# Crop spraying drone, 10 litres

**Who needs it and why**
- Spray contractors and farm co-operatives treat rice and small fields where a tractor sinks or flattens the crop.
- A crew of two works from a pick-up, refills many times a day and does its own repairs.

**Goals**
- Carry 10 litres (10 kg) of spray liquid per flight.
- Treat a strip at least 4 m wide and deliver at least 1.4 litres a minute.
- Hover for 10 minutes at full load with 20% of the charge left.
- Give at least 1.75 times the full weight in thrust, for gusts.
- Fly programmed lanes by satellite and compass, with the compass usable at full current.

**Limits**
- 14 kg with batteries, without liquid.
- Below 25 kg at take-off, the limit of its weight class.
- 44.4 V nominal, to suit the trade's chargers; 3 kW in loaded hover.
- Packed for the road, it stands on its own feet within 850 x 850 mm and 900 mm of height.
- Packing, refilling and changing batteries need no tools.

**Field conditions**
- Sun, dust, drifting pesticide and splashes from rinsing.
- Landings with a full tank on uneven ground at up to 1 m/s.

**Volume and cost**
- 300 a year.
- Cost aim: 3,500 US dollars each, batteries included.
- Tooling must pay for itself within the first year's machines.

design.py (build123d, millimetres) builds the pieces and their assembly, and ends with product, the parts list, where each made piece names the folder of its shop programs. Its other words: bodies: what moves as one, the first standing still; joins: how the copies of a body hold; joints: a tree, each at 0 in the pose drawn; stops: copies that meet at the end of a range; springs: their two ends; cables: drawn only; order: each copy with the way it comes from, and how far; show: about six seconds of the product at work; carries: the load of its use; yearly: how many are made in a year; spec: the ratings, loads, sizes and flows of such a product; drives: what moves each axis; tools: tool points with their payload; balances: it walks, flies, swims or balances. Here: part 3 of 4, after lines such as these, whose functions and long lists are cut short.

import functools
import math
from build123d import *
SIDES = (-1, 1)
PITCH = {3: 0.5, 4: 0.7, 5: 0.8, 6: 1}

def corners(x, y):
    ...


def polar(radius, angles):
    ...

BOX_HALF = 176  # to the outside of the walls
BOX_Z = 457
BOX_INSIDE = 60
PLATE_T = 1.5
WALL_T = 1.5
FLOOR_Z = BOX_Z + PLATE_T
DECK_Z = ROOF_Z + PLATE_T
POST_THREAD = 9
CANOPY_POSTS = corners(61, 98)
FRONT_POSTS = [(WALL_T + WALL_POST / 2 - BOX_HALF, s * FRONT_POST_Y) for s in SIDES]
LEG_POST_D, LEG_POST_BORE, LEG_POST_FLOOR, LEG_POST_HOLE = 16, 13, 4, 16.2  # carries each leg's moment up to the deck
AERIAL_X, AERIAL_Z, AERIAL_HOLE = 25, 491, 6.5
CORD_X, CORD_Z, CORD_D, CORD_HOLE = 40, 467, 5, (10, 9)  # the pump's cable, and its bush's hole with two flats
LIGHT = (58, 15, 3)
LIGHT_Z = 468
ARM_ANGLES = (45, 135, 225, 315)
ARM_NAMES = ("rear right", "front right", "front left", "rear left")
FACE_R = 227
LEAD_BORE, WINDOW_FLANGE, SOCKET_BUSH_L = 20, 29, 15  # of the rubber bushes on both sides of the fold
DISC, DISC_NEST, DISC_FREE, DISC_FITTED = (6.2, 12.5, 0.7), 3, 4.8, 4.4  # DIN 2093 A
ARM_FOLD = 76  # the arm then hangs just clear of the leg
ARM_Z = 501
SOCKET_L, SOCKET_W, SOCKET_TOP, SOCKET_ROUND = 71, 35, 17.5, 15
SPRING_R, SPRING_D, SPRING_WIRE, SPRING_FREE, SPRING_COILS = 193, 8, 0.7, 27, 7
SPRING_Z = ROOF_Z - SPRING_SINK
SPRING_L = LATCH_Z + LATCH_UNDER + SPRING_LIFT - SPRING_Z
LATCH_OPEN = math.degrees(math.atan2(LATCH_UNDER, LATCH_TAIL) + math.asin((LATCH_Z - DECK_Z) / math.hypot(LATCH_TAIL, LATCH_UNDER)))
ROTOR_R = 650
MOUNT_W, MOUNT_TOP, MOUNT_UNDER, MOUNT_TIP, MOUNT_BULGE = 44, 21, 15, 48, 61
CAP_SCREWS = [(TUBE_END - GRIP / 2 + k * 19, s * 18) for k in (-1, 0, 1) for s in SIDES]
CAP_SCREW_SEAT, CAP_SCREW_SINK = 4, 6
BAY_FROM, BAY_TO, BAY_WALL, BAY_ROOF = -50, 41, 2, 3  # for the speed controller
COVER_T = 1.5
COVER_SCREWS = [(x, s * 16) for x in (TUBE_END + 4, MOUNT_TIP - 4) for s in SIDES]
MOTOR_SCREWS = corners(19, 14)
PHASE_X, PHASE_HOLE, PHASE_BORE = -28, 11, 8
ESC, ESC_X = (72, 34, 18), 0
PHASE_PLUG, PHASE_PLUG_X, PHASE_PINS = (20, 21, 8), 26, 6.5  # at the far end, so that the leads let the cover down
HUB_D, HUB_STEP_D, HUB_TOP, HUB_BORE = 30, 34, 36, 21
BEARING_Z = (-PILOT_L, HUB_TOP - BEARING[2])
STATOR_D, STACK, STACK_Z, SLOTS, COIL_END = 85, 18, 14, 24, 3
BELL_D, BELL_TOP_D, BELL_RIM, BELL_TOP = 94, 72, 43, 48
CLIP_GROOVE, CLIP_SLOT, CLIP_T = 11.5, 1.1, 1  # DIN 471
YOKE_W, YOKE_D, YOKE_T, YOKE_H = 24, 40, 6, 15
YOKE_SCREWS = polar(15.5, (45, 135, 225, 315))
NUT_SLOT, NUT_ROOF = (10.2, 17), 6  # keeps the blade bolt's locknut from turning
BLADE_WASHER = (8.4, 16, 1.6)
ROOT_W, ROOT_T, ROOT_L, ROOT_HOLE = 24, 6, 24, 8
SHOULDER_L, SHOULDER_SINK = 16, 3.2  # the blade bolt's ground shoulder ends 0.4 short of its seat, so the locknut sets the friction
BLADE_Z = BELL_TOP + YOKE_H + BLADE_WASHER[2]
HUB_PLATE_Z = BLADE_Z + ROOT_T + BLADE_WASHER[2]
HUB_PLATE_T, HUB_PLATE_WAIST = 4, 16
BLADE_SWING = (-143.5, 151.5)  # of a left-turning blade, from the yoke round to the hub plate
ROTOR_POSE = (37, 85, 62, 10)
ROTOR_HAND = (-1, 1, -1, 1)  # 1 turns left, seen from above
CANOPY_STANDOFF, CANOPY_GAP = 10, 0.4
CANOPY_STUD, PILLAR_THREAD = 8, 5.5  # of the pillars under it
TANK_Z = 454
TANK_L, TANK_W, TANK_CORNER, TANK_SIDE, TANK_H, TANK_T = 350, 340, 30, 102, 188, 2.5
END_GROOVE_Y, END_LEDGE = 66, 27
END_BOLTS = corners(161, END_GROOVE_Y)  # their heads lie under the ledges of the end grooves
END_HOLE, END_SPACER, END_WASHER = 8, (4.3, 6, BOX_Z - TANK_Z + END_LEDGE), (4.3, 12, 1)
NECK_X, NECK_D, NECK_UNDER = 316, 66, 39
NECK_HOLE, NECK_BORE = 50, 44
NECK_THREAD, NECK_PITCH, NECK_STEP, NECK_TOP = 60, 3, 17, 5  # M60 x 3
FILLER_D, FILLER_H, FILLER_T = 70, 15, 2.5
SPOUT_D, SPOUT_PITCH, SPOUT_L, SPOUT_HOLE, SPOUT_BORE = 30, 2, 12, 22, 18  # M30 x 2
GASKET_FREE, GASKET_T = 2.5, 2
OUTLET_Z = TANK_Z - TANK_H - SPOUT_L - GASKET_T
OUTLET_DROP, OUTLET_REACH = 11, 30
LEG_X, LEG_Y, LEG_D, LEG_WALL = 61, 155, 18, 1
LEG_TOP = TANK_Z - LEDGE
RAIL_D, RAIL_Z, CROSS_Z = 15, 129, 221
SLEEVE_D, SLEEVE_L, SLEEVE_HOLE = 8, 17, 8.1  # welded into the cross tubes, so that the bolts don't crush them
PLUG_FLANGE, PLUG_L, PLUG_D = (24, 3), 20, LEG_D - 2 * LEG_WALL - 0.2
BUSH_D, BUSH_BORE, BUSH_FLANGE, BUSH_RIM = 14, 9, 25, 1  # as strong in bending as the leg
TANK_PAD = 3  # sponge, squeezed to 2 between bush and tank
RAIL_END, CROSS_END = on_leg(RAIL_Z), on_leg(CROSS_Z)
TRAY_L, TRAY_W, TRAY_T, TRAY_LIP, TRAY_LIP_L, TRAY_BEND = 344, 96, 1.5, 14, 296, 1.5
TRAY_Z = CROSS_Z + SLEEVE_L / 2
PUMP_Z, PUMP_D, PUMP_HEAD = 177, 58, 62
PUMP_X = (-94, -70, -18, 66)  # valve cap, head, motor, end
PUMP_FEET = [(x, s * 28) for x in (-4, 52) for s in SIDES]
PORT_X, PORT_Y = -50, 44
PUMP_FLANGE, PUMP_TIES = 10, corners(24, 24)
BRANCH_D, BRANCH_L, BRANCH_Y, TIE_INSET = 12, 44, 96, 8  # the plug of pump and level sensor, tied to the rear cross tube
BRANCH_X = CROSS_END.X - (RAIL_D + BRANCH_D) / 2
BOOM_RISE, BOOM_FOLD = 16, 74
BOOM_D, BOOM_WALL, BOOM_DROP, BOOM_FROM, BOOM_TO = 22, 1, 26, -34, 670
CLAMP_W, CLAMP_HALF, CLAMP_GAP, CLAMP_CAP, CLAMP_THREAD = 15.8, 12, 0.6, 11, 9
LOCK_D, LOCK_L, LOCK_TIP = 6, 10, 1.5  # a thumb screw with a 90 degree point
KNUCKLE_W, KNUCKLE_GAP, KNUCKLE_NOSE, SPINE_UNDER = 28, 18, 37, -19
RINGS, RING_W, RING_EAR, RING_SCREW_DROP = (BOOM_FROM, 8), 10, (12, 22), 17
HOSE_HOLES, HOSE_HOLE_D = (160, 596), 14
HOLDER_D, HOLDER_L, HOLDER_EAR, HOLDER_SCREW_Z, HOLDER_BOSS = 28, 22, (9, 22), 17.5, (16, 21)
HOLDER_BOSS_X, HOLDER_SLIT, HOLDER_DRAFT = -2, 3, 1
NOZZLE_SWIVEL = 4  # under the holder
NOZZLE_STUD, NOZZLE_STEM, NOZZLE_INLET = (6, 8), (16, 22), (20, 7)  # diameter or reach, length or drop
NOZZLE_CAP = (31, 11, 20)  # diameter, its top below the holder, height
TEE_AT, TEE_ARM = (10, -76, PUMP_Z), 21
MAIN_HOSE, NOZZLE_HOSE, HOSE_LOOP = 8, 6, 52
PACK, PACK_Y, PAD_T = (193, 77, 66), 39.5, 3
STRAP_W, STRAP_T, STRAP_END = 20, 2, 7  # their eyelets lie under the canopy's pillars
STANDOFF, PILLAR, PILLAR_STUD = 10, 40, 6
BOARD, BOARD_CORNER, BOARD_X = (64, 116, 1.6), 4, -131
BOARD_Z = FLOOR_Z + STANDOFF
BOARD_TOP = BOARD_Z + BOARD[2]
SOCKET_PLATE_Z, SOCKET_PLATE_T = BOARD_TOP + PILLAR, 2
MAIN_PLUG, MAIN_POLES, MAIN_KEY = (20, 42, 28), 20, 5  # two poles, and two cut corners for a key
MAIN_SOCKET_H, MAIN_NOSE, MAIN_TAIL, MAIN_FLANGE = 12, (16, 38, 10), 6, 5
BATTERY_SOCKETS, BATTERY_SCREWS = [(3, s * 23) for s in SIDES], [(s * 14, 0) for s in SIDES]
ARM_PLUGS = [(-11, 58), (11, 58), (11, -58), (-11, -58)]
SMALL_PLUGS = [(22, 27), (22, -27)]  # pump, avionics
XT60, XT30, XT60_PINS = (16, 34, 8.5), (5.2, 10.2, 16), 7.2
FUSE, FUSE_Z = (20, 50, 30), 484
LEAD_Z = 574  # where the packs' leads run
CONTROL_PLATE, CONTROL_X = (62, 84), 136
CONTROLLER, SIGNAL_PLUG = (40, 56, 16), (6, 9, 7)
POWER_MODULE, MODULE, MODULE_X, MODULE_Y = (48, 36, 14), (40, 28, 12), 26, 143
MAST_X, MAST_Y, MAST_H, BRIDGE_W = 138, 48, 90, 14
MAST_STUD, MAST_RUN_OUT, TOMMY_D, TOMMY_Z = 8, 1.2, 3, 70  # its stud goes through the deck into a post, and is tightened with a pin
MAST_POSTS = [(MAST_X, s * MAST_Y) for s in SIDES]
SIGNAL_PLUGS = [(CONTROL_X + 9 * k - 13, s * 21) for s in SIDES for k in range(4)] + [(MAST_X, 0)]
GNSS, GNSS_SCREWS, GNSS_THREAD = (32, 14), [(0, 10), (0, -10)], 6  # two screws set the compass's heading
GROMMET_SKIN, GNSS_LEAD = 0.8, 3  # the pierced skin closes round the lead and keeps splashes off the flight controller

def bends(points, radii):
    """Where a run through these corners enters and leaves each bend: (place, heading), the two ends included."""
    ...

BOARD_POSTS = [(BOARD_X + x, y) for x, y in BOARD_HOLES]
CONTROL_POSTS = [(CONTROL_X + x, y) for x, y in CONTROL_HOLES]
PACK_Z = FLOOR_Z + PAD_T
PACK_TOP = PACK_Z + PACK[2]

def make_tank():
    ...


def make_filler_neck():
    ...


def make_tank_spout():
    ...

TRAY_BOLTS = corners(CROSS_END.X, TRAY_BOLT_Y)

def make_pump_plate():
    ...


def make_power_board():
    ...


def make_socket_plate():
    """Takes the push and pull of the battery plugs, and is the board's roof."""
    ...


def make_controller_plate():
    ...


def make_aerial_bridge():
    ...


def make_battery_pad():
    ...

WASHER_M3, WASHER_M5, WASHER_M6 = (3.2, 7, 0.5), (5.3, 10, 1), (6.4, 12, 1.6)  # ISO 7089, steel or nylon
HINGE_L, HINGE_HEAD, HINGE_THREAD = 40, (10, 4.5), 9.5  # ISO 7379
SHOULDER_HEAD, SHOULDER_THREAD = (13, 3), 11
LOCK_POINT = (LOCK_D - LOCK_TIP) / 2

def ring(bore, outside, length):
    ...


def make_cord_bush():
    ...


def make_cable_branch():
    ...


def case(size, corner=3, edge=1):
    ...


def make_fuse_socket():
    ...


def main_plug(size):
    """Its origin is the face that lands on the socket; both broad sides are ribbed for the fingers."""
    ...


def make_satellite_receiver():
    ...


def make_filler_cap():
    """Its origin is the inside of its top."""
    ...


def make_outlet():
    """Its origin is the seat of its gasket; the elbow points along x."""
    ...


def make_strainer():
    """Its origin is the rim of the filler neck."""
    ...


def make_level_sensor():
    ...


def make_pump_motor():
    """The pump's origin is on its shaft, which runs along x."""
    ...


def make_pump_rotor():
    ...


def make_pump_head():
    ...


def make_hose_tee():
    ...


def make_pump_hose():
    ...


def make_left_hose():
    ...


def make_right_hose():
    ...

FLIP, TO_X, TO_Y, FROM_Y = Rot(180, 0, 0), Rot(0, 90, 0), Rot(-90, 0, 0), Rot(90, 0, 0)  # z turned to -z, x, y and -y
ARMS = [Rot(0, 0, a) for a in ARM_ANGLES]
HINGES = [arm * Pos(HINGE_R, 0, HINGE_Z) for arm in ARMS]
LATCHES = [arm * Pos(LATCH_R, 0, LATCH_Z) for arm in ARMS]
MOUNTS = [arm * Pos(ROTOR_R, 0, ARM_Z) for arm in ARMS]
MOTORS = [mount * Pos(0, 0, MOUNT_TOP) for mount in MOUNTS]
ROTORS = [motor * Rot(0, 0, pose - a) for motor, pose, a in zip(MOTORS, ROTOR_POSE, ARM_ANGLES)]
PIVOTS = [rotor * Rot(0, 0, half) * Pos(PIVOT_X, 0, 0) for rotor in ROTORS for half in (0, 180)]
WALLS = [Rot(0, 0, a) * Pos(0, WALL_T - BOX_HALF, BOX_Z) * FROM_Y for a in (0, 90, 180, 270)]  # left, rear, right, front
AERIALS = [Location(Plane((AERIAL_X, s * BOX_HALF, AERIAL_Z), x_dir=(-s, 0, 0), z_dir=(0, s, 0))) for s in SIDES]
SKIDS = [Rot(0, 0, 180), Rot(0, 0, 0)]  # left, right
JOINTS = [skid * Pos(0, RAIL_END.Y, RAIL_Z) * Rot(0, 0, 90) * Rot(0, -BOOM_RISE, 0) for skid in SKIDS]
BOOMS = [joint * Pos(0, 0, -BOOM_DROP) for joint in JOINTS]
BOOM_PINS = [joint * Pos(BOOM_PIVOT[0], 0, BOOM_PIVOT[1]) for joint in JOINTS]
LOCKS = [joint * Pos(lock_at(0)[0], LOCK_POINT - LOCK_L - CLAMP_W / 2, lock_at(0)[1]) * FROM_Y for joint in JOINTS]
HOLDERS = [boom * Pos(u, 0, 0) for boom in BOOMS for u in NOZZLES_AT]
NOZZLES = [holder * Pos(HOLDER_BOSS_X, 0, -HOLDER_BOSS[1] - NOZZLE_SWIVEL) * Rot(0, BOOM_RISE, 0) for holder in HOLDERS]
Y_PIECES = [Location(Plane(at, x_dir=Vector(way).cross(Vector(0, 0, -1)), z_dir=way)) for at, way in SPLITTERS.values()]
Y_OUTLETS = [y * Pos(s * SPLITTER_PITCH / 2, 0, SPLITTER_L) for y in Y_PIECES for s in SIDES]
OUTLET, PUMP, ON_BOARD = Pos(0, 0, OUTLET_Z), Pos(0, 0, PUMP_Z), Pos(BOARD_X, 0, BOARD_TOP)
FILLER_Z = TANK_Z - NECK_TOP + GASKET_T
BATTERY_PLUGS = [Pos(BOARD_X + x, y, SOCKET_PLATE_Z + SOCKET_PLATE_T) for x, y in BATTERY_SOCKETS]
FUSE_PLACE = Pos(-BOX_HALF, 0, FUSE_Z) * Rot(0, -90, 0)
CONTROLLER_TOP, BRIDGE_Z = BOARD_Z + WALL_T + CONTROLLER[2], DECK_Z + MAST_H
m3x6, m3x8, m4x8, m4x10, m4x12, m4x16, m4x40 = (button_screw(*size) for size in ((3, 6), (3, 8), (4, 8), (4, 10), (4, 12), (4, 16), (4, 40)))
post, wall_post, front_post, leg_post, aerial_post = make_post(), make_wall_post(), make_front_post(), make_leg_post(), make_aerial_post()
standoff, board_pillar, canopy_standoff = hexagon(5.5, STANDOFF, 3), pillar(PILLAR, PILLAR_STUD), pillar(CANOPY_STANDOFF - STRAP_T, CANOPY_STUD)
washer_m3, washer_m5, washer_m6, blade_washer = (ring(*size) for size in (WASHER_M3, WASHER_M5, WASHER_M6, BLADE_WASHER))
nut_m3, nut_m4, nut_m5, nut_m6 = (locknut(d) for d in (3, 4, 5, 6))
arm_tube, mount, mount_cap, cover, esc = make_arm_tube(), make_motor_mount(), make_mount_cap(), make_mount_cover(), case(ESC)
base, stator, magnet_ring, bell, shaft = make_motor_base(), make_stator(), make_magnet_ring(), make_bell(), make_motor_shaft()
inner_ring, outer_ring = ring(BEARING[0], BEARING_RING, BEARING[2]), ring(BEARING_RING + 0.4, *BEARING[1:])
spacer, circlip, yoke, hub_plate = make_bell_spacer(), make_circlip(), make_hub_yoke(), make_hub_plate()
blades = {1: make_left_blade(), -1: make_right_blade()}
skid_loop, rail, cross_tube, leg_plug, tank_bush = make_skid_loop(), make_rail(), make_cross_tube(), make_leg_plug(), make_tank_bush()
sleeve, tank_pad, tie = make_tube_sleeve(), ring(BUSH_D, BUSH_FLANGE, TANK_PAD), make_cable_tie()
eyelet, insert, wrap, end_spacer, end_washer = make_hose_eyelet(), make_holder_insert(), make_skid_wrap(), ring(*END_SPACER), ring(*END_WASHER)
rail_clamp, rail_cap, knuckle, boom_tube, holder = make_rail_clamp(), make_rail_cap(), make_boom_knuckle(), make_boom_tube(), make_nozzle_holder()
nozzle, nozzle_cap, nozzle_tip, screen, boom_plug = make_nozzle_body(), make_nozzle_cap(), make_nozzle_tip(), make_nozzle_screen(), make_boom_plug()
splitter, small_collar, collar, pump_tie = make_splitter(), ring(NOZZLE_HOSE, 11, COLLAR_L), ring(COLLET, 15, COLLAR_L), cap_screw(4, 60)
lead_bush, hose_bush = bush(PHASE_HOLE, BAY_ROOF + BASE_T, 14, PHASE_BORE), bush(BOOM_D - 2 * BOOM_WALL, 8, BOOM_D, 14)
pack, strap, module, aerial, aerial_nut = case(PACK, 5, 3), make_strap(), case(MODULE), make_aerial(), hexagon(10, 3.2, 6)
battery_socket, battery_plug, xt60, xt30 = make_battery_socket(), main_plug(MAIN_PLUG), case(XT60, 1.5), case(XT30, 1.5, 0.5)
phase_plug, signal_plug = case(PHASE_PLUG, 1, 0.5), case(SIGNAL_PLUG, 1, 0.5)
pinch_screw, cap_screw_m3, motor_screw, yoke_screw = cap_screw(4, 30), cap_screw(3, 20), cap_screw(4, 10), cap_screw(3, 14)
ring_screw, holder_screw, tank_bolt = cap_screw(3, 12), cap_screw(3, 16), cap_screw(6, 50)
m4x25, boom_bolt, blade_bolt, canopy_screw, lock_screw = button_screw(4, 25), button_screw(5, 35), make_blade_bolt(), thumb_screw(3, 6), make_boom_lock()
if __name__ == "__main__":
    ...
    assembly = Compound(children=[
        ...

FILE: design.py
        *[place * Pos(x, y, CAP_SCREW_SEAT) * cap_screw_m3 for place in MOUNTS for x, y in CAP_SCREWS],  # Mount cap screw
        *[place * Pos(0, 0, -MOUNT_UNDER - COVER_T) * cover for place in MOUNTS],  # Mount cover
        *[place * Pos(x, y, -MOUNT_UNDER - COVER_T) * FLIP * m3x8 for place in MOUNTS for x, y in COVER_SCREWS],  # Cover screw
        *[place * Pos(ESC_X, 0, -MOUNT_UNDER) * esc for place in MOUNTS],  # Speed controller
        *[place * Pos(PHASE_PLUG_X, 0, ESC[2] - MOUNT_UNDER) * phase_plug for place in MOUNTS],  # Phase plug
        *[place * base for place in MOTORS],  # Motor base
        *[place * Pos(x, y, -BAY_ROOF) * FLIP * motor_screw for place in MOTORS for x, y in MOTOR_SCREWS],  # Motor screw
        *[place * Pos(PHASE_X, 0, -BAY_ROOF) * lead_bush for place in MOTORS],  # Lead grommet
        *[place * stator for place in MOTORS],  # Stator
        *[place * Pos(0, 0, z) * outer_ring for place in MOTORS for z in BEARING_Z],  # Bearing outer ring
        *[place * Pos(0, 0, z) * inner_ring for place in ROTORS for z in BEARING_Z],  # Bearing inner ring
        *[place * magnet_ring for place in ROTORS],  # Magnet ring
        *[place * bell for place in ROTORS],  # Bell
        *[place * shaft for place in ROTORS],  # Motor shaft
        *[place * Pos(0, 0, HUB_TOP) * spacer for place in ROTORS],  # Bell spacer
        *[place * Pos(0, 0, BEARING_Z[0] - CLIP_T) * circlip for place in ROTORS],  # Circlip
        *[place * Pos(0, 0, BELL_TOP) * yoke for place in ROTORS],  # Hub yoke
        *[place * Pos(x, y, BELL_TOP + YOKE_T) * yoke_screw for place in ROTORS for x, y in YOKE_SCREWS],  # Yoke screw
        *[place * Pos(0, 0, HUB_PLATE_Z) * hub_plate for place in ROTORS],  # Hub plate
        *[place * Pos(0, 0, z) * blade_washer for place in PIVOTS for z in (BLADE_Z - BLADE_WASHER[2], BLADE_Z + ROOT_T)],  # Blade washer
        *[place * Pos(0, 0, HUB_PLATE_Z + HUB_PLATE_T - SHOULDER_L) * blade_bolt for place in PIVOTS],  # Blade bolt
        *[place * Pos(0, 0, BELL_TOP + YOKE_H - NUT_ROOF) * FLIP * Rot(0, 0, 90) * nut_m6 for place in PIVOTS],  # Blade nut
        *[place * Pos(0, 0, BLADE_Z) * blades[1] for k, place in enumerate(PIVOTS) if ROTOR_HAND[k // 2] > 0],  # Left blade
        *[place * Pos(0, 0, BLADE_Z) * blades[-1] for k, place in enumerate(PIVOTS) if ROTOR_HAND[k // 2] < 0],  # Right blade
        Pos(0, 0, TANK_Z) * make_tank(),  # Tank-1
        Pos(NECK_X, 0, TANK_Z - NECK_STEP) * make_filler_neck(),  # Filler neck-1
        Pos(0, 0, TANK_Z - TANK_H) * FLIP * make_tank_spout(),  # Tank spout-1
        Pos(NECK_X, 0, FILLER_Z) * make_filler_cap(),  # Filler cap-1
        Pos(NECK_X, 0, FILLER_Z - GASKET_FREE) * ring(NECK_BORE + 4, NECK_THREAD, GASKET_FREE),  # Filler gasket-1
        OUTLET * make_outlet(),  # Outlet-1
        OUTLET * ring(SPOUT_BORE, SPOUT_D, GASKET_FREE),  # Outlet gasket-1
        Pos(NECK_X, 0, TANK_Z - NECK_TOP) * make_strainer(),  # Strainer-1
        OUTLET * Pos(OUTLET_REACH, 0, -OUTLET_DROP) * TO_X * collar,  # Outlet collar-1
        OUTLET * Pos(-8, 0, -OUTLET_DROP) * Rot(0, -90, 0) * make_level_sensor(),  # Level sensor-1
        *[Pos(x, y, BOX_Z) * tank_bush for x, y in corners(LEG_X, LEG_Y)],  # Tank bush
        *[Pos(x, y, BOX_Z - BUSH_RIM - TANK_PAD) * tank_pad for x, y in corners(LEG_X, LEG_Y)],  # Tank pad
        *[Pos(x, y, FLOOR_Z + LEG_POST_FLOOR) * tank_bolt for x, y in corners(LEG_X, LEG_Y)],  # Tank bolt
        *[Pos(x, y, TANK_Z - END_LEDGE) * end_spacer for x, y in END_BOLTS],  # Tank end spacer
        *[Pos(x, y, TANK_Z - END_LEDGE) * FLIP * end_washer for x, y in END_BOLTS],  # Tank washer
        *[Pos(x, y, TANK_Z - END_LEDGE - END_WASHER[2]) * FLIP * m4x40 for x, y in END_BOLTS],  # Tank end bolt
        *[Pos(x, y, FLOOR_Z) * nut_m4 for x, y in END_BOLTS],  # Tank end nut
        *[place * Pos(0, LEG_Y, 0) * skid_loop for place in SKIDS],  # Skid loop
        *[place * Pos(0, LEG_Y, 0) * wrap for place in SKIDS],  # Skid wrap
        *[place * Pos(0, RAIL_END.Y, RAIL_Z) * rail for place in SKIDS],  # Rail
        *[place * Pos(CROSS_END.X, 0, CROSS_Z) * Rot(0, 0, 90) * cross_tube for place in SKIDS],  # Cross tube
        *[Pos(x, y, TRAY_Z - SLEEVE_L) * sleeve for x, y in TRAY_BOLTS],  # Tube sleeve
        *[Pos(x, y, LEG_TOP - PLUG_FLANGE[1]) * leg_plug for x, y in corners(LEG_X, LEG_Y)],  # Leg plug
        Pos(0, 0, TRAY_Z) * make_pump_plate(),  # Pump plate-1
        *[Pos(x, y, TRAY_Z + TRAY_T) * m4x25 for x, y in TRAY_BOLTS],  # Pump plate bolt
        *[Pos(x, y, TRAY_Z - SLEEVE_L) * FLIP * nut_m4 for x, y in TRAY_BOLTS],  # Pump plate nut
        *[Pos(x, y, TRAY_Z + TRAY_T) * m4x12 for x, y in PUMP_FEET],  # Pump screw
        PUMP * make_pump_motor(),  # Pump motor-1
        PUMP * make_pump_rotor(),  # Pump rotor-1
        PUMP * make_pump_head(),  # Pump head-1
        *[PUMP * Pos(PORT_X, s * PORT_Y, 0) * Rot(-90 * s, 0, 0) * collar for s in SIDES],  # Pump collar
        *[PUMP * Pos(PUMP_X[1], y, z) * Rot(0, -90, 0) * pump_tie for y, z in PUMP_TIES],  # Pump head screw
        Pos(BRANCH_X, BRANCH_Y, CROSS_Z) * TO_Y * make_cable_branch(),  # Cable branch-1
        *[Pos(CROSS_END.X, BRANCH_Y + y, CROSS_Z) * TO_Y * tie for y in (TIE_INSET, BRANCH_L - TIE_INSET)],  # Cable tie
        Pos(*TEE_AT) * make_hose_tee(),  # Hose tee-1
        Location() * make_pump_hose(),  # Pump hose-1
        Location() * make_left_hose(),  # Left hose-1
        Location() * make_right_hose(),  # Right hose-1
        *[place * splitter for place in Y_PIECES],  # Splitter
        *[place * small_collar for place in Y_OUTLETS],  # Splitter collar
        *[place * rail_clamp for place in JOINTS],  # Rail clamp
        *[place * rail_cap for place in JOINTS],  # Rail cap
        *[place * Pos(-CLAMP_CAP, 0, 0) * Rot(0, -90, 0) * m4x25 for place in JOINTS],  # Rail screw
        *[place * knuckle for place in JOINTS],  # Boom knuckle
        *[place * Pos(0, s * CLAMP_W / 2, 0) * Rot(-90 * s, 0, 0) * washer_m5 for place in BOOM_PINS for s in SIDES],  # Boom washer
        *[place * Pos(0, -KNUCKLE_W / 2, 0) * FROM_Y * boom_bolt for place in BOOM_PINS],  # Boom bolt
        *[place * Pos(0, KNUCKLE_W / 2, 0) * TO_Y * nut_m5 for place in BOOM_PINS],  # Boom nut
        *[place * lock_screw for place in LOCKS],  # Boom lock
        *[place * Pos(u + RING_W / 2, -RING_EAR[0] / 2, -RING_SCREW_DROP) * FROM_Y * ring_screw for place in BOOMS for u in RINGS],  # Ring screw
        *[place * boom_tube for place in BOOMS],  # Boom tube
        *[place * Pos(BOOM_TO, 0, 0) * TO_X * boom_plug for place in BOOMS],  # Boom plug
        *[place * Pos(BOOM_FROM, 0, 0) * TO_X * hose_bush for place in BOOMS],  # Hose grommet
        *[place * Pos(u, 0, 0) * eyelet for place in BOOMS for u in HOSE_HOLES],  # Hose eyelet
        *[place * holder for place in HOLDERS],  # Nozzle holder
        *[place * Pos(HOLDER_BOSS_X, 0, -HOLDER_BOSS[1]) * FLIP * insert for place in HOLDERS],  # Holder insert
        *[place * Pos(0, s * HOLDER_EAR[0] / 2, HOLDER_SCREW_Z) * Rot(-90 * s, 0, 0) * washer_m3 for place in HOLDERS for s in SIDES],  # Holder washer
        *[place * Pos(0, -HOLDER_EAR[0] / 2 - WASHER_M3[2], HOLDER_SCREW_Z) * FROM_Y * holder_screw for place in HOLDERS],  # Holder screw
        *[place * Pos(0, HOLDER_EAR[0] / 2 + WASHER_M3[2], HOLDER_SCREW_Z) * TO_Y * nut_m3 for place in HOLDERS],  # Holder nut
        *[place * nozzle for place in NOZZLES],  # Nozzle body
        *[place * nozzle_cap for place in NOZZLES],  # Nozzle cap
        *[place * Pos(0, 0, -NOZZLE_STEM[1]) * nozzle_tip for place in NOZZLES],  # Nozzle tip
        *[place * Pos(0, 0, -NOZZLE_STEM[1]) * screen for place in NOZZLES],  # Nozzle screen
        Pos(0, 0, FLOOR_Z) * make_battery_pad(),  # Battery pad-1
        *[Pos(0, s * PACK_Y, PACK_Z) * pack for s in SIDES],  # Battery
        *[Pos(x, 0, DECK_Z) * strap for x, _ in CANOPY_POSTS[::2]],  # Battery strap
        FUSE_PLACE * make_fuse_socket(),  # Fuse socket-1
        FUSE_PLACE * Pos(0, 0, MAIN_SOCKET_H) * main_plug(FUSE),  # Main fuse-1
        *[FUSE_PLACE * Pos(0, y, MAIN_FLANGE) * m4x16 for _, y in FRONT_POSTS],  # Fuse screw
        *[Pos(x, y, FLOOR_Z) * standoff for x, y in BOARD_POSTS + CONTROL_POSTS],  # Standoff
        Pos(BOARD_X, 0, BOARD_Z) * make_power_board(),  # Power board-1
        *[Pos(x, y, BOARD_TOP) * board_pillar for x, y in BOARD_POSTS],  # Board pillar
        Pos(BOARD_X, 0, SOCKET_PLATE_Z) * make_socket_plate(),  # Socket plate-1
        *[Pos(x, y, SOCKET_PLATE_Z + SOCKET_PLATE_T) * m3x6 for x, y in BOARD_POSTS],  # Board screw
        *[place * battery_socket for place in BATTERY_PLUGS],  # Battery socket
        *[place * Pos(x, y, -SOCKET_PLATE_T) * FLIP * m3x6 for place in BATTERY_PLUGS for x, y in BATTERY_SCREWS],  # Socket screw
        *[place * Pos(0, 0, MAIN_SOCKET_H) * battery_plug for place in BATTERY_PLUGS],  # Battery plug
        *[ON_BOARD * Pos(x, y) * xt60 for x, y in ARM_PLUGS],  # Arm plug
        *[ON_BOARD * Pos(x, y) * xt30 for x, y in SMALL_PLUGS],  # Feed plug
        Pos(CONTROL_X, 0, BOARD_Z) * make_controller_plate(),  # Controller plate-1
        *[Pos(x, y, BOARD_Z + WALL_T) * m3x6 for x, y in CONTROL_POSTS],  # Controller plate screw
        Pos(CONTROL_X, 0, BOARD_Z + WALL_T) * case(CONTROLLER, 4, 1.5),  # Flight controller-1
        *[Pos(x, y, CONTROLLER_TOP) * signal_plug for x, y in SIGNAL_PLUGS],  # Signal plug
        Pos(-MODULE_X, -MODULE_Y, FLOOR_Z) * case(POWER_MODULE),  # Power module-1

        Pos(MODULE_X, -MODULE_Y, FLOOR_Z) * module,  # Data radio-1
        Pos(-MODULE_X, MODULE_Y, FLOOR_Z) * module,  # Receiver-1
        Pos(MODULE_X, MODULE_Y, FLOOR_Z) * module,  # Pump module-1
        *[Pos(x, y, DECK_Z) * aerial_post for x, y in MAST_POSTS],  # Aerial post
        Pos(MAST_X, 0, BRIDGE_Z) * make_aerial_bridge(),  # Aerial bridge-1
        *[Pos(x, y, BRIDGE_Z + PLATE_T) * m3x6 for x, y in MAST_POSTS],  # Aerial post screw
        Pos(MAST_X, 0, BRIDGE_Z + PLATE_T) * make_satellite_receiver(),  # Satellite receiver-1
        *[Pos(MAST_X + x, y, BRIDGE_Z) * FLIP * m3x6 for x, y in GNSS_SCREWS],  # Satellite screw
        *[place * aerial for place in AERIALS],  # Aerial
        *[place * Pos(0, 0, -WALL_T) * FLIP * aerial_nut for place in AERIALS],  # Aerial nut
        WALLS[1] * Pos(0, LIGHT_Z - BOX_Z, WALL_T) * case(LIGHT, 2, 0.6),  # Status light-1
        Pos(CORD_X, BOX_HALF, CORD_Z) * TO_Y * make_cord_bush(),  # Cord bush-1
    ])


# The product's list

X, Y, Z = (1, 0, 0), (0, 1, 0), (0, 0, 1)
TOP, UNDER = [0, 0, 1], [0, 0, -1]
RED, BLACK, CARBON, STEEL = "#d8323c anodised", "#18181a anodised", "#18181a plastic", "stainless steel"
ALLOY, LAMINATE = "aluminium 6061-T6", "phenolic laminate"
BOOM_NAMES = ("left", "right")


def at(place, x=0, y=0, z=0):
    return [round(v, 3) for v in (place * Pos(x, y, z)).position]


def way(place, axis, sign=1):
    return [round(sign * v, 5) for v in (place * Pos(*axis)).position - place.position]


def each(name, count, k=0):
    """The copies of a piece that belong to the k-th arm, boom or nozzle."""
    return [f"{name}-{k * count + n + 1}" for n in range(count)]


def one(name, k=0):
    return f"{name}-{k + 1}"


def blade_name(n):
    hand = ROTOR_HAND[n // 2]
    return one("Left blade" if hand > 0 else "Right blade", 2 * ROTOR_HAND[:n // 2].count(hand) + n % 2)


def made(material, finish, **more):
    return {"material": material, "finish": finish, **more}


def unit(name, material, finish, grams, **more):
    return {"bought": name, "material": material, "finish": finish, "grams": grams, **more}


def standard(name, finish=STEEL):
    return {"bought": name, "finish": finish}


def thread(male, d, pitch, start, end):
    return {"male": male, "d": d, "pitch": pitch, "from": list(start), "to": list(end)}


MOTOR = "frameless brushless outrunner motor 8518, 100 KV, 24 slots, 28 magnets, 50 V 45 A"
ESC_UNIT = "brushless speed controller 80 A, 12 cells 50 V, potted, with keyed three-pole motor plug 60 A, snap-in contacts"
CONTROL_UNIT = "flight controller for crop sprayers, 5 V 2 W, with inertial unit, barometer and keyed, latching signal plugs"
MAIN_RATING = "keyed, two poles of 10 mm, 60 V 180 A, 300 A for 30 s"
PUMP_MOTOR = "brushless DC motor 44 V 60 W, IP67, with built-in controller, eccentric and rubber feet"
PUMP_UNIT = "diaphragm pump head 5 l/min, 3.5 bar, with bypass valve and push-in ports for 8 mm hose"
OUTLET_UNIT = "tank outlet with swivel nut M30x2, level sensor and push-in elbow for 8 mm hose"
NOZZLE_UNIT = "flat-fan spray nozzle 110-01 with stainless M6 swivel stud, screen, anti-drip ball and push-in inlet for 6 mm hose"
Y_UNIT = "push-in Y fitting, 8 to 2 x 6 mm hose, 10 bar"
BLACK_STEEL, MILKY, HOSE = "blackened steel", "#e8ecee plastic", "#e4ece8 plastic"
CAP_THREAD = (NOZZLE_STEM[0], 1.5, (0, 0, -NOZZLE_STEM[1]), (0, 0, -NOZZLE_CAP[1]))
STUD_ENDS = [at(Rot(0, -BOOM_RISE, 0), z=NOZZLE_SWIVEL + z) for z in (0, NOZZLE_STUD[1])]

PIECES = {
    # Sheet with its fibres along the sides, 45 GPa or more in bending; glass outer plies and resin on the cut edges keep the carbon off the aluminium.
    **{name: made("carbon fibre", CARBON) for name in ("Bottom plate", "Deck")},
    **{f"{side} wall": made(LAMINATE, "#1c1e1e plastic") for side in ("Left", "Rear", "Right", "Front")},
    "Post": made(ALLOY, RED, threads=[thread(False, 3, PITCH[3], (0, 0, BOX_INSIDE), (0, 0, BOX_INSIDE - POST_THREAD + 1.5 * PITCH[3]))]),
    "Wall post": made(ALLOY, RED), "Front post": made(ALLOY, RED), "Leg post": made(ALLOY, RED), "Corner bracket": made(ALLOY, RED),
    "Canopy": made("ABS", "#e02a24 paint"),
    "Latch": made(ALLOY, RED), "Latch spring": made("stainless steel 304", STEEL), "Arm socket": made(ALLOY, RED),
    "Motor mount": made(ALLOY, RED), "Mount cap": made(ALLOY, BLACK), "Mount cover": made(ALLOY, RED),
    "Motor base": made(ALLOY, RED), "Bell": made(ALLOY, RED), "Motor shaft": made("stainless steel 303", STEEL), "Bell spacer": made("stainless steel 303", STEEL),
    "Hub yoke": made(ALLOY, RED), "Hub plate": made(ALLOY, RED),
    "Tank": made("HDPE", MILKY),
    "Filler neck": made("HDPE", MILKY, threads=[thread(True, NECK_THREAD, NECK_PITCH, (0, 0, NECK_STEP - NECK_TOP), (0, 0, 0))]),
    "Tank spout": made("HDPE", MILKY, threads=[thread(True, SPOUT_D, SPOUT_PITCH, (0, 0, SPOUT_L), (0, 0, 0))]),
    "Tank bush": made(ALLOY, BLACK),
    # The loops are bent in T4; the welded frame is then aged as one to T6, before it is coated.
    **{name: made(ALLOY, "#2a2c30 paint") for name in ("Skid loop", "Rail", "Cross tube", "Tube sleeve", "Leg plug")},
    "Pump plate": made("aluminium 5052-H32", "#2a2c30 paint"),
    "Rail clamp": made(ALLOY, RED), "Rail cap": made(ALLOY, RED), "Boom knuckle": made(ALLOY, RED),
    "Nozzle holder": made("PA6-GF30", "black plastic"),
    "Battery pad": made("foam", "black foam"), "Power board": made("FR4", "green plastic"), "Controller plate": made(LAMINATE, "#1c1e1e plastic"),
    "Socket plate": made(ALLOY, RED), "Aerial bridge": made(ALLOY, RED),
    "Aerial post": made(ALLOY, RED, threads=[thread(True, 3, PITCH[3], (0, 0, -MAST_STUD), (0, 0, -MAST_RUN_OUT))]),
}
for name, entry in PIECES.items():
    entry["folder"] = name.lower().replace(" ", "_")

# Screws are stainless; those without a locknut go in with medium thread locker.
PIECES |= {
    **{name: standard("ISO7380 M3x6") for name in ("Floor screw", "Deck screw", "Board screw", "Socket screw", "Controller plate screw", "Aerial post screw", "Satellite screw")},
    "Wall screw": standard("ISO7380 M3x6", BLACK_STEEL), "Cover screw": standard("ISO7380 M3x8"),
    "Lower bracket screw": standard("ISO7380 M4x8"), "Upper bracket screw": standard("ISO7380 M4x8"), "Wall post screw": standard("ISO7380 M4x10"),
    "Leg post screw": standard("ISO7380 M4x10", BLACK_STEEL), "Fuse screw": standard("ISO7380 M4x16"),
    "Pump screw": standard("ISO7380 M4x12"), "Pump plate bolt": standard("ISO7380 M4x25"), "Rail screw": standard("ISO7380 M4x25"),
    "Boom bolt": standard("ISO7380 M5x35"), "Tank end bolt": standard("ISO7380 M4x40", BLACK_STEEL), "Tank end nut": standard("ISO10511 M4"),
    "Pinch screw": standard("ISO4762 M4x30"), "Mount cap screw": standard("ISO4762 M3x20", BLACK_STEEL), "Motor screw": standard("ISO4762 M4x10"),
    "Pump head screw": standard("ISO4762 M4x60"), "Yoke screw": standard("ISO4762 M3x14"), "Ring screw": standard("ISO4762 M3x12"), "Holder screw": standard("ISO4762 M3x16"),
    "Tank bolt": standard("ISO4762 M6x50"), "Blade nut": standard("ISO7040 M6"), "Holder washer": standard("ISO7089 M3"),
    "Holder nut": standard("ISO10511 M3"), "Pump plate nut": standard("ISO10511 M4"), "Hinge nut": standard("ISO7040 M5"), "Boom nut": standard("ISO7040 M5"),
    "Aerial nut": standard("ISO4035 M6x0.75"), "Hinge nut washer": standard("ISO7089 M5"), "Hinge spring washer": standard("ISO7089 M6"),
    "Blade washer": standard("NYLON M8", "black plastic"), "Boom washer": standard("NYLON M5", "black plastic"),
    "Latch clip": standard("DIN6799 3.2"), "Bearing inner ring": standard("BEARING 6901", "steel"), "Bearing outer ring": standard("BEARING 6901", "steel"),
    "Hinge washer": unit("friction washer 6.4 x 18 x 1.6, moulded lining, coefficient 0.35", "phenolic laminate", "#4a4038 plastic", 0.6),
    "Hinge spring": unit(f"disc spring stack, 2 x {DISC_NEST} DIN 2093 A 12.5 x 6.2 x 0.7, stainless, free {DISC_FREE}, 1,780 N at {DISC_FITTED}", "stainless steel 301", STEEL, 3.1),
    "Blade bolt": unit("low-head shoulder screw 8 x 16, M6, hardened and ground stainless", "stainless steel 420", STEEL, 11,
                       threads=[thread(True, 6, PITCH[6], (0, 0, 0), (0, 0, -SHOULDER_THREAD))]),
    "Arm rivet": unit("blind rivet 4 x 8, dome, stainless, grip 2.5 to 4.5", "stainless steel 304", STEEL, 1.3, set=True),  # set wet, with sealant
    "Holder insert": unit("heat-set insert M6 x 8, knurl 8.7, for an 8 mm hole", "brass", "brass", 1.8, threads=[thread(False, 6, PITCH[6], (0, 0, 0), (0, 0, -NOZZLE_STUD[1]))]),
    "Tank washer": unit("large washer M4, 4.3 x 12 x 1, ISO 7093, stainless", "stainless steel 304", STEEL, 0.8),
    "Tank end spacer": unit("aluminium spacer 6 x 4.3 x 30", "aluminium", "aluminium", 1.1),
    "Latch pin": unit("headed hinge pin 4 x 26, grooved for an E-clip, hardened stainless", "stainless steel 420", STEEL, 3),
    "Hinge screw": unit("shoulder screw 6 x 40, M5, ISO 7379, hardened stainless", "stainless steel 420", STEEL, 12.6, threads=[thread(True, 5, PITCH[5], (0, 0, 0), (0, 0, -HINGE_THREAD))]),
    "Canopy screw": unit("knurled thumb screw M3 x 6, low, head 12 x 2.5, with nylon locking patch", "aluminium", RED, 1, threads=[thread(True, 3, PITCH[3], (0, 0, 0), (0, 0, -6))]),
    "Boom lock": unit("knurled thumb screw M6 x 10, cone point, low, head 16 x 4, A2-70, with nylon locking patch", "stainless steel 304", BLACK_STEEL, 8,
                      threads=[thread(True, LOCK_D, PITCH[LOCK_D], (0, 0, 0), (0, 0, LOCK_POINT - LOCK_L))]),
    "Standoff": unit("brass pillar 10 long, tapped M3 through", "brass", "brass", 1.76, threads=[thread(False, 3, PITCH[3], (0, 0, 0), (0, 0, STANDOFF))]),
    **{name: unit(f"{metal} pillar {length} long, M3 hole and M3 x {stud} stud", metal, metal, grams,
                  threads=[thread(True, 3, PITCH[3], (0, 0, 0), (0, 0, -stud)), thread(False, 3, PITCH[3], (0, 0, length), (0, 0, length - PILLAR_THREAD))])
       for name, metal, length, stud, grams in (("Canopy standoff", "brass", CANOPY_STANDOFF - STRAP_T, CANOPY_STUD, 1.9), ("Board pillar", "aluminium", PILLAR, PILLAR_STUD, 2.8))},
    "Circlip": unit("shaft circlip DIN 471 12 x 1, groove 11.5 x 1.1", "spring steel", "blackened spring steel", 0.5),
    "Cord bush": unit("strain relief bushing, hole 10 x 9, round cord 5", "pa6", "black plastic", 0.95),
    "Deck plug": unit("ribbed tube plug for a 13 mm bore, flat head 18", "TPE", "#d8323c plastic", 0.8),
    "Deck ring": unit("nylon ring 20 x 16.2 x 1.5", "pa6", "black plastic", 0.2),
    "Deck grommet": unit("rubber grommet, blind, for a 16 mm hole, 16 x 12, 1.5 mm panel", "rubber", "black rubber", 1.5, flexible=True),
    "Deck trim": unit("rubber edge channel 3.5 x 6.5 for 1.5 mm sheet, 790 long", "rubber EPDM", "black rubber", 14, flexible=True),
    "Window bush": unit("push-in rubber bush for a 26 mm hole, open 20, flanged", "rubber EPDM", "black rubber", 1.6),
    "Socket bush": unit("push-in rubber bush for a 27 mm bore, open 20", "rubber EPDM", "black rubber", 4.5),
    "Skid wrap": unit("clear polyurethane guard tape 0.2, self-adhesive", "TPU", "clear", 11, flexible=True),
    "Hose eyelet": unit("rubber grommet for a 14 mm hole, 14 x 10, 1 mm panel", "rubber", "black rubber", 1, flexible=True),
    "Cable tie": unit("cable tie 3.6 x 140, nylon, 180 N", "pa66", "black plastic", 0.71, flexible=True),
    "Cable branch": unit("sealed Y connector, six poles to three and three, 60 V 5 A, IP67", "PA6", "black plastic", 9),
    "Tank pad": unit("EPDM sponge washer 14 x 25 x 3", "foam", "black foam", 0.3),
    # The glass ply keeps the carbon off the aluminium that grips it.
    "Arm tube": unit("carbon fibre tube 30 x 27 x 350, glass outer ply, cut and drilled", "carbon fibre", CARBON, 73),
    "Boom tube": unit("carbon fibre tube 22 x 20 x 704, glass outer ply, cut and drilled", "carbon fibre", CARBON, 72),
    "Stator": unit(MOTOR, "copper on silicon steel", "copper", 340), "Magnet ring": unit(MOTOR, "steel with NdFeB magnets", "#18181a paint", 220),
    "Speed controller": unit(ESC_UNIT, "aluminium and epoxy", "black plastic", 75), "Phase plug": unit(ESC_UNIT, "brass in PA6", "yellow plastic", 7),
    "Left blade": unit("folding propeller blade 30 x 9 inch, CCW", "carbon fibre", "#30343c paint", 60),
    "Right blade": unit("folding propeller blade 30 x 9 inch, CW", "carbon fibre", "#30343c paint", 60),
    "Filler cap": unit("vented screw cap M60 x 3 with gasket", "HDPE", "#1e88f0 plastic", 20, threads=[thread(False, NECK_THREAD, NECK_PITCH, (0, 0, 0), (0, 0, FILLER_T - FILLER_H))]),
    "Filler gasket": unit("vented screw cap M60 x 3 with gasket", "rubber FKM", "black rubber", 4),
    "Outlet": unit(OUTLET_UNIT, "PP", "black plastic", 14, threads=[thread(False, SPOUT_D, SPOUT_PITCH, (0, 0, 0), (0, 0, SPOUT_L))]),
    "Outlet gasket": unit(OUTLET_UNIT, "rubber FKM", "black rubber", 1.5), "Strainer": unit("basket strainer 42 x 26, 50 mesh, for a 44 mm filler neck", "PP", "white plastic", 5),
    "Outlet collar": unit(OUTLET_UNIT, "acetal (POM)", "#2038c8 plastic", 0.5), "Level sensor": unit(OUTLET_UNIT, "PP", "black plastic", 3),
    "Pump motor": unit(PUMP_MOTOR, "aluminium and steel", "#18181a paint", 200,
                       threads=[thread(False, 4, PITCH[4], (x, y, TRAY_Z - PUMP_Z), (x, y, TRAY_Z - PUMP_Z - 13)) for x, y in PUMP_FEET]
                       + [thread(False, 4, PITCH[4], (PUMP_X[2], y, z), (PUMP_X[2] + PUMP_FLANGE, y, z)) for y, z in PUMP_TIES]),
    "Pump rotor": unit(PUMP_MOTOR, "steel", "steel", 65), "Pump head": unit(PUMP_UNIT, "PP", "#dcdcd2 plastic", 98),
    "Pump collar": unit(PUMP_UNIT, "acetal (POM)", "#2038c8 plastic", 0.5),
    "Hose tee": unit("push-in tee for 8 mm hose, 10 bar", "PBT", "black plastic", 10),
    "Splitter": unit(Y_UNIT, "PBT", "black plastic", 9), "Splitter collar": unit(Y_UNIT, "acetal (POM)", "#2038c8 plastic", 0.3),
    "Nozzle body": unit(NOZZLE_UNIT, "PP", "black plastic", 7, threads=[thread(True, NOZZLE_STUD[0], PITCH[6], *STUD_ENDS), thread(True, *CAP_THREAD)]),
    "Nozzle cap": unit(NOZZLE_UNIT, "PP", "#12b878 plastic", 7, threads=[thread(False, *CAP_THREAD)]),
    "Nozzle tip": unit(NOZZLE_UNIT, "stainless steel 316", "brass", 5),
    "Nozzle screen": unit(NOZZLE_UNIT, "stainless steel 316", STEEL, 2),
    "Boom plug": unit("ribbed tube plug for 22 x 1 tube", "TPE", "#38383c plastic", 2.5),
    "Hose grommet": unit("push-in rubber bush for a 20 mm bore, open 14", "rubber EPDM", "black rubber", 2),
    "Lead grommet": unit("push-in rubber bush for an 11 mm hole, open 8", "silicone", "black rubber", 0.7),
    **{name: unit(f"polyurethane hose 8 x 5.5, 10 bar, {length} long", "TPU", HOSE, round(0.032 * length, 1), flexible=True, tube=MAIN_HOSE)
       for name, length in (("Pump hose", 87), ("Left hose", 98), ("Right hose", 298))},
    "Battery": unit("lithium polymer battery pack 6S 22.2 V 16 Ah 15C, with protection monitor and thermistor", "lithium polymer", "#2860c0 plastic", 1900),
    "Battery strap": unit("two-part hook-and-loop battery strap 20 x 215, a steel eyelet in each end", "fabric", "black fabric", 7, flexible=True),
    "Battery plug": unit(f"battery plug, {MAIN_RATING}", "brass in PA6", "#c02020 plastic", 24),
    "Battery socket": unit(f"panel socket with M3 inserts, {MAIN_RATING}", "brass in PA6", "black plastic", 22,
                           threads=[thread(False, 3, PITCH[3], (x, y, 0), (x, y, MAIN_FLANGE)) for x, y in BATTERY_SCREWS]),
    "Main fuse": unit(f"pull-out anti-spark link with MIDI fuse 175 A 58 V, {MAIN_RATING}", "brass in PA6", "#c02020 plastic", 38),
    "Fuse socket": unit(f"sealed panel socket with flange, {MAIN_RATING}", "brass in PA6", "black plastic", 23),
    "Arm plug": unit("XT60PW keyed plug and board socket, 60 A", "brass in PA6", "yellow plastic", 8),
    "Feed plug": unit("XT30 keyed plug and board socket, 15 A", "brass in PA6", "yellow plastic", 2),
    "Flight controller": unit(CONTROL_UNIT, "aluminium", "grey anodised", 50), "Signal plug": unit(CONTROL_UNIT, "brass in PA6", "white plastic", 0.4),
    "Power module": unit("power module, 12 cells to 5 V 3 A, with CAN hub", "aluminium", "grey anodised", 35),
    "Pump module": unit("pump and level module, 50 V 3 A, CAN", "aluminium", "grey anodised", 20),
    "Receiver": unit("radio control receiver 2.4 GHz, 5 V", "ABS", "black plastic", 14), "Data radio": unit("telemetry radio 915 MHz, 5 V", "ABS", "black plastic", 16),
    "Satellite receiver": unit("GNSS receiver with compass and two M3 inserts, 5 V", "ABS", "white plastic", 22,
                               threads=[thread(False, 3, PITCH[3], (x, y, 0), (x, y, GNSS_THREAD)) for x, y in GNSS_SCREWS]),
    "Aerial": unit("whip aerial with knuckle and M6 x 0.75 bulkhead", "TPE on brass", "black plastic", 14, threads=[thread(True, 6, 0.75, (0, 0, 0), (0, 0, -8))]),
    "Status light": unit("LED status light 5 V 1 W, self-adhesive", "PC", "#d8d040 plastic", 4),
}

BODIES, JOINS, AXES, STOPS, SPRINGS, DRIVES = {"frame": []}, [], [], [], [], []

for k, name in enumerate(ARM_NAMES):
    arm, rotor, latch_body, hand = f"{name} arm", f"{name} rotor", f"{name} latch", ROTOR_HAND[k]
    BODIES[arm] = [copy for piece, count in (
        ("Arm socket", 1), ("Hinge screw", 1), ("Hinge washer", 2), ("Hinge nut washer", 1), ("Hinge nut", 1), ("Pinch screw", 2), ("Arm tube", 1),
        ("Hinge spring", 1), ("Hinge spring washer", 1), ("Socket bush", 1), ("Arm rivet", 2), ("Phase plug", 1),
        ("Motor mount", 1), ("Mount cap", 1), ("Mount cap screw", 6), ("Mount cover", 1), ("Cover screw", 4), ("Speed controller", 1),
        ("Motor base", 1), ("Motor screw", 4), ("Lead grommet", 1), ("Stator", 1), ("Bearing outer ring", 2)) for copy in each(piece, count, k)]
    BODIES[rotor] = [copy for piece, count in (
        ("Bell", 1), ("Magnet ring", 1), ("Motor shaft", 1), ("Bearing inner ring", 2), ("Bell spacer", 1), ("Circlip", 1),
        ("Hub yoke", 1), ("Yoke screw", 4), ("Hub plate", 1), ("Blade washer", 4), ("Blade bolt", 2), ("Blade nut", 2)) for copy in each(piece, count, k)]
    BODIES[latch_body] = [one("Latch", k)]
    JOINS += [[one(a, k), one(b, k), how] for a, b, how in (
        ("Latch clip", "Latch pin", "snap"), ("Arm socket", "Arm tube", "clamp"), ("Motor mount", "Arm tube", "clamp"),
        ("Speed controller", "Mount cover", "glue"),  # thermal adhesive
        ("Stator", "Motor base", "glue"), ("Magnet ring", "Bell", "glue"),  # retaining compound
        ("Window bush", "Corner bracket", "press"), ("Socket bush", "Arm socket", "press"),
        ("Lead grommet", "Motor mount", "press"), ("Motor shaft", "Bell", "press"), ("Circlip", "Motor shaft", "snap"))]
    JOINS += [[copy, one("Arm tube", k), "stake"] for copy in each("Arm rivet", 2, k)]
    JOINS += [[copy, one("Motor base", k), "press"] for copy in each("Bearing outer ring", 2, k)]
    JOINS += [[copy, one("Motor shaft", k), "press"] for copy in each("Bearing inner ring", 2, k)]
    # Folded, the hub lies across the arm and both blades point back along it.
    across = (ARM_ANGLES[k] + 90 - ROTOR_POSE[k]) % 360
    stowed = {rotor: across, f"{name} blade 1": 90, f"{name} blade 2": -90}
    AXES += [
        {"name": latch_body, "type": "hinge", "on": "frame", "moves": latch_body, "at": at(LATCHES[k]), "axis": way(ARMS[k], Y, -1), "range": [0, LATCH_OPEN]},
        {"name": f"{name} fold", "type": "hinge", "on": "frame", "moves": arm, "at": at(HINGES[k]), "axis": way(ARMS[k], Y), "range": [0, ARM_FOLD],
         "after": {latch_body: LATCH_OPEN, **stowed}, "holds_by": [one("Latch", k), one("Arm socket", k)]},
        {"name": rotor, "type": "hinge", "on": arm, "moves": rotor, "at": at(MOTORS[k]), "axis": TOP}]
    STOPS += [{"joint": latch_body, "at": 0, "between": [one("Latch", k), one("Corner bracket", k)]},
              {"joint": latch_body, "at": LATCH_OPEN, "between": [one("Latch", k), "Deck-1"]},
              *[{"joint": f"{name} fold", "at": end, "between": [one("Arm socket", k), one("Corner bracket", k)]} for end in (0, ARM_FOLD)]]
    SPRINGS += [{"copy": one("Latch spring", k), "from": ["frame", at(ARMS[k], SPRING_R, 0, SPRING_Z)], "to": [latch_body, at(ARMS[k], SPRING_R, 0, SPRING_Z + SPRING_L)]}]
    # 0.095 N m an ampere: 28 A for good, 45 A at most. Hover, full: 2.1 N m at 2,800 rpm for 64 N. Flat out: 4,000 rpm and 125 N.
    DRIVES += [{"joint": rotor, "by": [one("Stator", k), one("Magnet ring", k)], "rated": 2.6, "peak": 4.2, "speed": 24000}]
    for n in (2 * k, 2 * k + 1):
        wing, swing = f"{name} blade {n % 2 + 1}", sorted(hand * end for end in BLADE_SWING)
        BODIES[wing] = [blade_name(n)]
        AXES += [{"name": wing, "type": "hinge", "on": rotor, "moves": wing, "at": at(PIVOTS[n], z=BLADE_Z), "axis": TOP, "range": swing,
                  "holds_by": [one("Blade washer", 2 * n + 1), blade_name(n)]}]
        STOPS += [{"joint": wing, "at": hand * end, "between": [blade_name(n), other]} for end, other in zip(BLADE_SWING, (one("Hub yoke", k), one("Hub plate", k)))]

LOCK_TURNS, LOCK_OUT = 3 * 360, 9 * 360  # clear of the clamp; right out
for k, name in enumerate(BOOM_NAMES):
    boom, lock = f"{name} boom", f"{name} boom lock"
    BODIES[boom] = [copy for piece, count in (
        ("Boom knuckle", 1), ("Boom washer", 2), ("Boom bolt", 1), ("Boom nut", 1), ("Ring screw", 2), ("Boom tube", 1), ("Boom plug", 1), ("Hose grommet", 1), ("Nozzle holder", 2),
        ("Hose eyelet", 2), ("Holder insert", 2), ("Holder washer", 4), ("Holder screw", 2), ("Holder nut", 2),
        ("Nozzle body", 2), ("Nozzle cap", 2), ("Nozzle tip", 2), ("Nozzle screen", 2)) for copy in each(piece, count, k)]
    BODIES[lock] = [one("Boom lock", k)]
    JOINS += [[copy, one("Boom tube", k), "clamp"] for copy in [one("Boom knuckle", k), *each("Nozzle holder", 2, k)]]
    JOINS += [[one(plug, k), one("Boom tube", k), "press"] for plug in ("Boom plug", "Hose grommet")]
    JOINS += [[copy, one("Boom tube", k), "snap"] for copy in each("Hose eyelet", 2, k)]
    JOINS += [[one("Holder insert", n), one("Nozzle holder", n), "press"] for n in (2 * k, 2 * k + 1)]  # knurled and set with heat
    AXES += [{"name": f"{name} boom fold", "type": "hinge", "on": "frame", "moves": boom, "at": at(BOOM_PINS[k]), "axis": way(JOINTS[k], Y, -1), "range": [0, BOOM_FOLD],
              "after": {lock: LOCK_TURNS}, "holds_by": [one("Boom lock", k), one("Rail clamp", k)]},
             {"name": lock, "type": "screw", "on": boom, "moves": lock, "at": at(LOCKS[k]), "axis": way(LOCKS[k], Z), "pitch": PITCH[LOCK_D], "range": [0, LOCK_OUT], "comes_out": True}]
    STOPS += [{"joint": f"{name} boom fold", "at": end, "between": [one("Boom knuckle", k), one("Rail clamp", k)]} for end in (0, BOOM_FOLD)]
    JOINS += [[one("Skid wrap", k), one("Skid loop", k), "glue"]]
    # TIG welds
    JOINS += [[tube, one("Skid loop", k), "weld"] for tube in (one("Rail", k), "Cross tube-1", "Cross tube-2", one("Leg plug", k), one("Leg plug", k + 2))]
    JOINS += [[copy, one("Cross tube", k), "weld"] for copy in each("Tube sleeve", 2, k)]

BODIES |= {"pump shaft": ["Pump rotor-1"], "filler cap": ["Filler cap-1", "Filler gasket-1"]}
AXES += [{"name": "pump", "type": "hinge", "on": "frame", "moves": "pump shaft", "at": at(PUMP), "axis": list(X)},
         {"name": "filler cap", "type": "screw", "on": "frame", "moves": "filler cap", "at": [NECK_X, 0, FILLER_Z], "axis": TOP, "pitch": NECK_PITCH, "range": [0, 1440], "comes_out": True}]
DRIVES += [{"joint": "pump", "by": ["Pump motor-1", "Pump rotor-1"], "rated": 0.15, "peak": 0.3, "speed": 18000}]
JOINS += [[copy, "Power board-1", "solder"] for copy in each("Arm plug", 4) + each("Feed plug", 2)]
JOINS += [[*pair, "press"] for pair in (*zip(each("Battery plug", 2), each("Battery socket", 2)), ("Main fuse-1", "Fuse socket-1"))]  # sprung contacts
JOINS += [[one(a), one(b), "glue"] for a, b in (  # double-sided foam tape
    ("Flight controller", "Controller plate"), ("Power module", "Bottom plate"), ("Pump module", "Bottom plate"), ("Receiver", "Bottom plate"),
    ("Data radio", "Bottom plate"), ("Battery pad", "Bottom plate"), ("Status light", "Rear wall"))]
JOINS += [[band, copy, "tie"] for band in each("Battery strap", 2) for copy in each("Battery", 2)]
JOINS += [[one(f"{line} hose"), fitting, "press"] for line, fittings in (  # pushed into toothed collets
    ("Pump", ("Pump head-1", "Pump collar-1", "Hose tee-1")), ("Left", ("Hose tee-1", "Splitter-1")), ("Right", ("Hose tee-1", "Splitter-2"))) for fitting in fittings]
JOINS += [[band, copy, "tie"] for band in each("Cable tie", 2) for copy in ("Cable branch-1", "Cross tube-2")]
JOINS += [["Cord bush-1", "Right wall-1", "snap"], ["Deck grommet-1", "Deck-1", "snap"], ["Deck trim-1", "Deck-1", "glue"]]
JOINS += [[*pair, "press"] for pair in zip(each("Deck plug", 4), each("Leg post", 4))]
JOINS += [[copy, "Deck-1", "glue"] for copy in each("Deck ring", 4)]
JOINS += [[copy, "Tank-1", "weld"] for copy in ("Filler neck-1", "Tank spout-1")]  # spin welds


def cable(d, finish, *points):
    """A cable or hose through its corners, bent at a little over three diameters. A corner on another body than the frame is (body, point)."""
    bodies = [p[0] if isinstance(p[0], str) else "frame" for p in points]
    marks = bends([p[1] if isinstance(p[0], str) else p for p in points], [3.2 * d] * (len(points) - 2))
    owners = [bodies[0], *[body for body in bodies[1:-1] for _ in range(2)], bodies[-1]]
    return {"d": d, "finish": finish, "through": [[body, [round(v, 2) for v in p], [round(v, 4) for v in w]] for body, (p, w) in zip(owners, marks)]}


def jumper(d, start, level, over, end, finish="black rubber"):
    """A lead that rises from one plug to a level, runs over the given corners and drops into another."""
    return cable(d, finish, start, *[(x, y, level) for x, y in (start[:2], *over, end[:2])], end)


# Supply: two 6S packs in series give 44.4 V: 67 A in hover and 180 A for seconds, on paired 8 AWG leads and keyed plugs to the power board.
#   The link between the packs is the 175 A main fuse, a key in the front wall: it goes in last, with the canopy shut, and pulling it stops everything.
#   In flight the pilot disarms by radio, and a lost link starts a return.
# 44.4 V, 45 A each: power board, XT60, a sleeved 12 AWG pair through each arm, speed controller, phase plug, three phase leads, stator.
# 44.4 V, 2 A, fused at 5 A: power board, XT30, pump module, six-core cable down the right rear leg, sealed branch, pump and level sensor.
# 44.4 V, 0.5 A, fused at 2 A: power board, XT30, power module.
# 5 V, 3 A from the power module, with the CAN bus: data radio and flight controller, and from there satellite receiver and status light.
# Flight controller: a pulse lead to each speed controller, CAN to the pump module, 5 V and serial to the receiver; each radio has a coax to its aerial.
MODULE_TOP, POWER_TOP, SIGNAL_TOP = FLOOR_Z + MODULE[2], FLOOR_Z + POWER_MODULE[2], CONTROLLER_TOP + SIGNAL_PLUG[2]
PLUG_Z, SMALL_TOP = BOARD_TOP + XT60[2] / 2, BOARD_TOP + XT30[2]
POWER_Z, PULSE_Z = ARM_Z - 5, ARM_Z + 1  # of the leads in an arm


def signal_pin(side, k):
    return (*SIGNAL_PLUGS[k + (4 if side > 0 else 0)], SIGNAL_TOP)


CABLES = []
for side, place in zip(SIDES, BATTERY_PLUGS):
    for pole, colour in zip(SIDES, ("black rubber", "red rubber")):
        x, y, z = at(place, 0, pole * MAIN_POLES / 2, -MAIN_TAIL)
        onward = [(x, y, BOARD_TOP)] if pole == side else [(x, y, FUSE_Z), at(FUSE_PLACE, 0, side * MAIN_POLES / 2, -MAIN_TAIL)]
        CABLES += [jumper(6.5, (-84, side * 26 + pole * 4, PACK_TOP), LEAD_Z, [], at(place, 0, pole * MAIN_POLES / 2, MAIN_SOCKET_H + MAIN_PLUG[2]), colour),
                   cable(6.5, colour, (x, y, z), *onward)]
for k, name in enumerate(ARM_NAMES):  # the crooks in each lead inside the box are its slack for the fold, which takes up 42 to 50
    arm, (x, y) = f"{name} arm", ARM_PLUGS[k]
    s, pin = 1 if y > 0 else -1, BOARD_X + x
    power = [(pin, y + s * XT60[1] / 2, PLUG_Z)]
    if "front" in name:
        power += [(pin, s * 101, PLUG_Z), (-68, s * 101, 484), (-68, s * 152, POWER_Z), (-152, s * 152, POWER_Z)]
        pulse = [(*signal_pin(s, 0)[:2], 506), (103, s * 87, 506), *[(u, s * 87, z) for u, z in ((76, 464), (44, 514), (12, 464), (-20, 514), (-52, 464))], (-87, s * 87, PULSE_Z)]
    else:
        power += [(pin, s * 113, 466), (-62, s * 113, 462), (-8, s * 113, 521), (46, s * 113, 458), (106, s * 106, POWER_Z)]
        pulse = [(*signal_pin(s, 3)[:2], 505), (164, s * 76, 505), (97, s * 97, PULSE_Z)]
    for d, route, z in ((8, power, POWER_Z), (3, [signal_pin(s, 0 if "front" in name else 3), *pulse], PULSE_Z)):
        lead = cable(d, "black rubber", *route, (arm, at(ARMS[k], ROTOR_R + ESC_X - ESC[0] / 2, 0, z)))
        lead["through"][-1:-1] = [[body, at(ARMS[k], FACE_R + out, 0, z), way(ARMS[k], X)] for body, out in (("frame", 0), (arm, SOCKET_BUSH_L), (arm, SOCKET_L))]
        CABLES += [lead]
    level = ESC[2] - MOUNT_UNDER + PHASE_PLUG[2] / 2
    for (x, y), n in zip(polar(2.4, (250, 0, 110)), (-1, 0, 1)):
        route = [(PHASE_X + x, y, MOUNT_TOP + STACK_Z - COIL_END), (PHASE_X + x, y, level), (PHASE_PLUG_X - PHASE_PLUG[0] / 2, n * PHASE_PINS, level)]
        CABLES += [cable(3, "black rubber", *[(arm, at(MOUNTS[k], *corner)) for corner in route])]
for (x, y), end in zip(SMALL_PLUGS, ((MODULE_X + 4, MODULE_Y - 7, MODULE_TOP), (-MODULE_X - 10, 7 - MODULE_Y, POWER_TOP))):
    s, start = 1 if y > 0 else -1, (BOARD_X + x, y)
    CABLES += [cable(4, "black rubber", (*start, SMALL_TOP), (*start, 500), (-115, s * 72, 500), (-104, s * 100, 512), (-72, end[1], 512), (*end[:2], 512), end)]
CABLES += [
    jumper(3, (MODULE_X + 15, MODULE_Y - 11, MODULE_TOP), 514, [(102, 126)], signal_pin(1, 2)),
    jumper(3, (12 - MODULE_X, MODULE_Y - 11, MODULE_TOP), 506, [(8, 124), (96, 120)], signal_pin(1, 1)),
    jumper(3, (16 - MODULE_X, 13 - MODULE_Y, POWER_TOP), 510, [(14, -124), (96, -120)], signal_pin(-1, 1)),
    jumper(3, (MODULE_X - 12, -MODULE_Y - 8, MODULE_TOP), 488, [], (12 - MODULE_X, -MODULE_Y - 10, POWER_TOP)),
    cable(GNSS_LEAD, "black rubber", *[(MAST_X + x, 0, z) for x, z in ((-GNSS[0] / 2, BRIDGE_Z + 6), (-28, BRIDGE_Z + 6), (-28, 572), (0, 545), (0, SIGNAL_TOP))]),
    cable(2, "black rubber", (BOX_HALF, 0, LIGHT_Z), (169.4, 0, LIGHT_Z), (169.4, 0, 501), (150, -6, 501), (*signal_pin(-1, 2)[:2], 501), signal_pin(-1, 2)),
    cable(2, "black rubber", (12 - MODULE_X, MODULE_Y + 8, MODULE_TOP), (12 - MODULE_X, MODULE_Y + 8, AERIAL_Z), (AERIAL_X, MODULE_Y + 8, AERIAL_Z), (AERIAL_X, BOX_HALF - 8, AERIAL_Z)),
    cable(2, "black rubber", (AERIAL_X, -MODULE_Y, MODULE_TOP), (AERIAL_X, -MODULE_Y, AERIAL_Z), (AERIAL_X, 8 - BOX_HALF, AERIAL_Z)),
    cable(CORD_D, "black rubber", (CORD_X, MODULE_Y + MODULE[1] / 2, CORD_Z), (CORD_X, 201, CORD_Z), (CORD_X + 2, 180, 345), (72, 166, 296),
          (BRANCH_X, 160, CROSS_Z), (BRANCH_X, BRANCH_Y + BRANCH_L, CROSS_Z)),
    cable(4, "black rubber", (BRANCH_X, BRANCH_Y, CROSS_Z - 2), (BRANCH_X, 78, CROSS_Z - 2), (112, 10, PUMP_Z - 12), (PUMP_X[3], 10, PUMP_Z - 12)),
    cable(2.5, "black rubber", (-24, 0, OUTLET_Z - OUTLET_DROP), (-40, 0, OUTLET_Z - OUTLET_DROP), (-36, 42, TRAY_Z + 4), (110, 52, TRAY_Z + 4),
          (BRANCH_X - 1, 80, CROSS_Z + 2), (BRANCH_X - 1, BRANCH_Y, CROSS_Z + 2))]

# Liquid: strainer, tank, outlet, pump, tee, two splitters, two hoses inside each boom, four nozzles: 4 x 0.39 litres a minute at 3 bar.
# The tank drains through the suction hose, pulled from the pump.
ELBOW_Z = OUTLET_Z - OUTLET_DROP
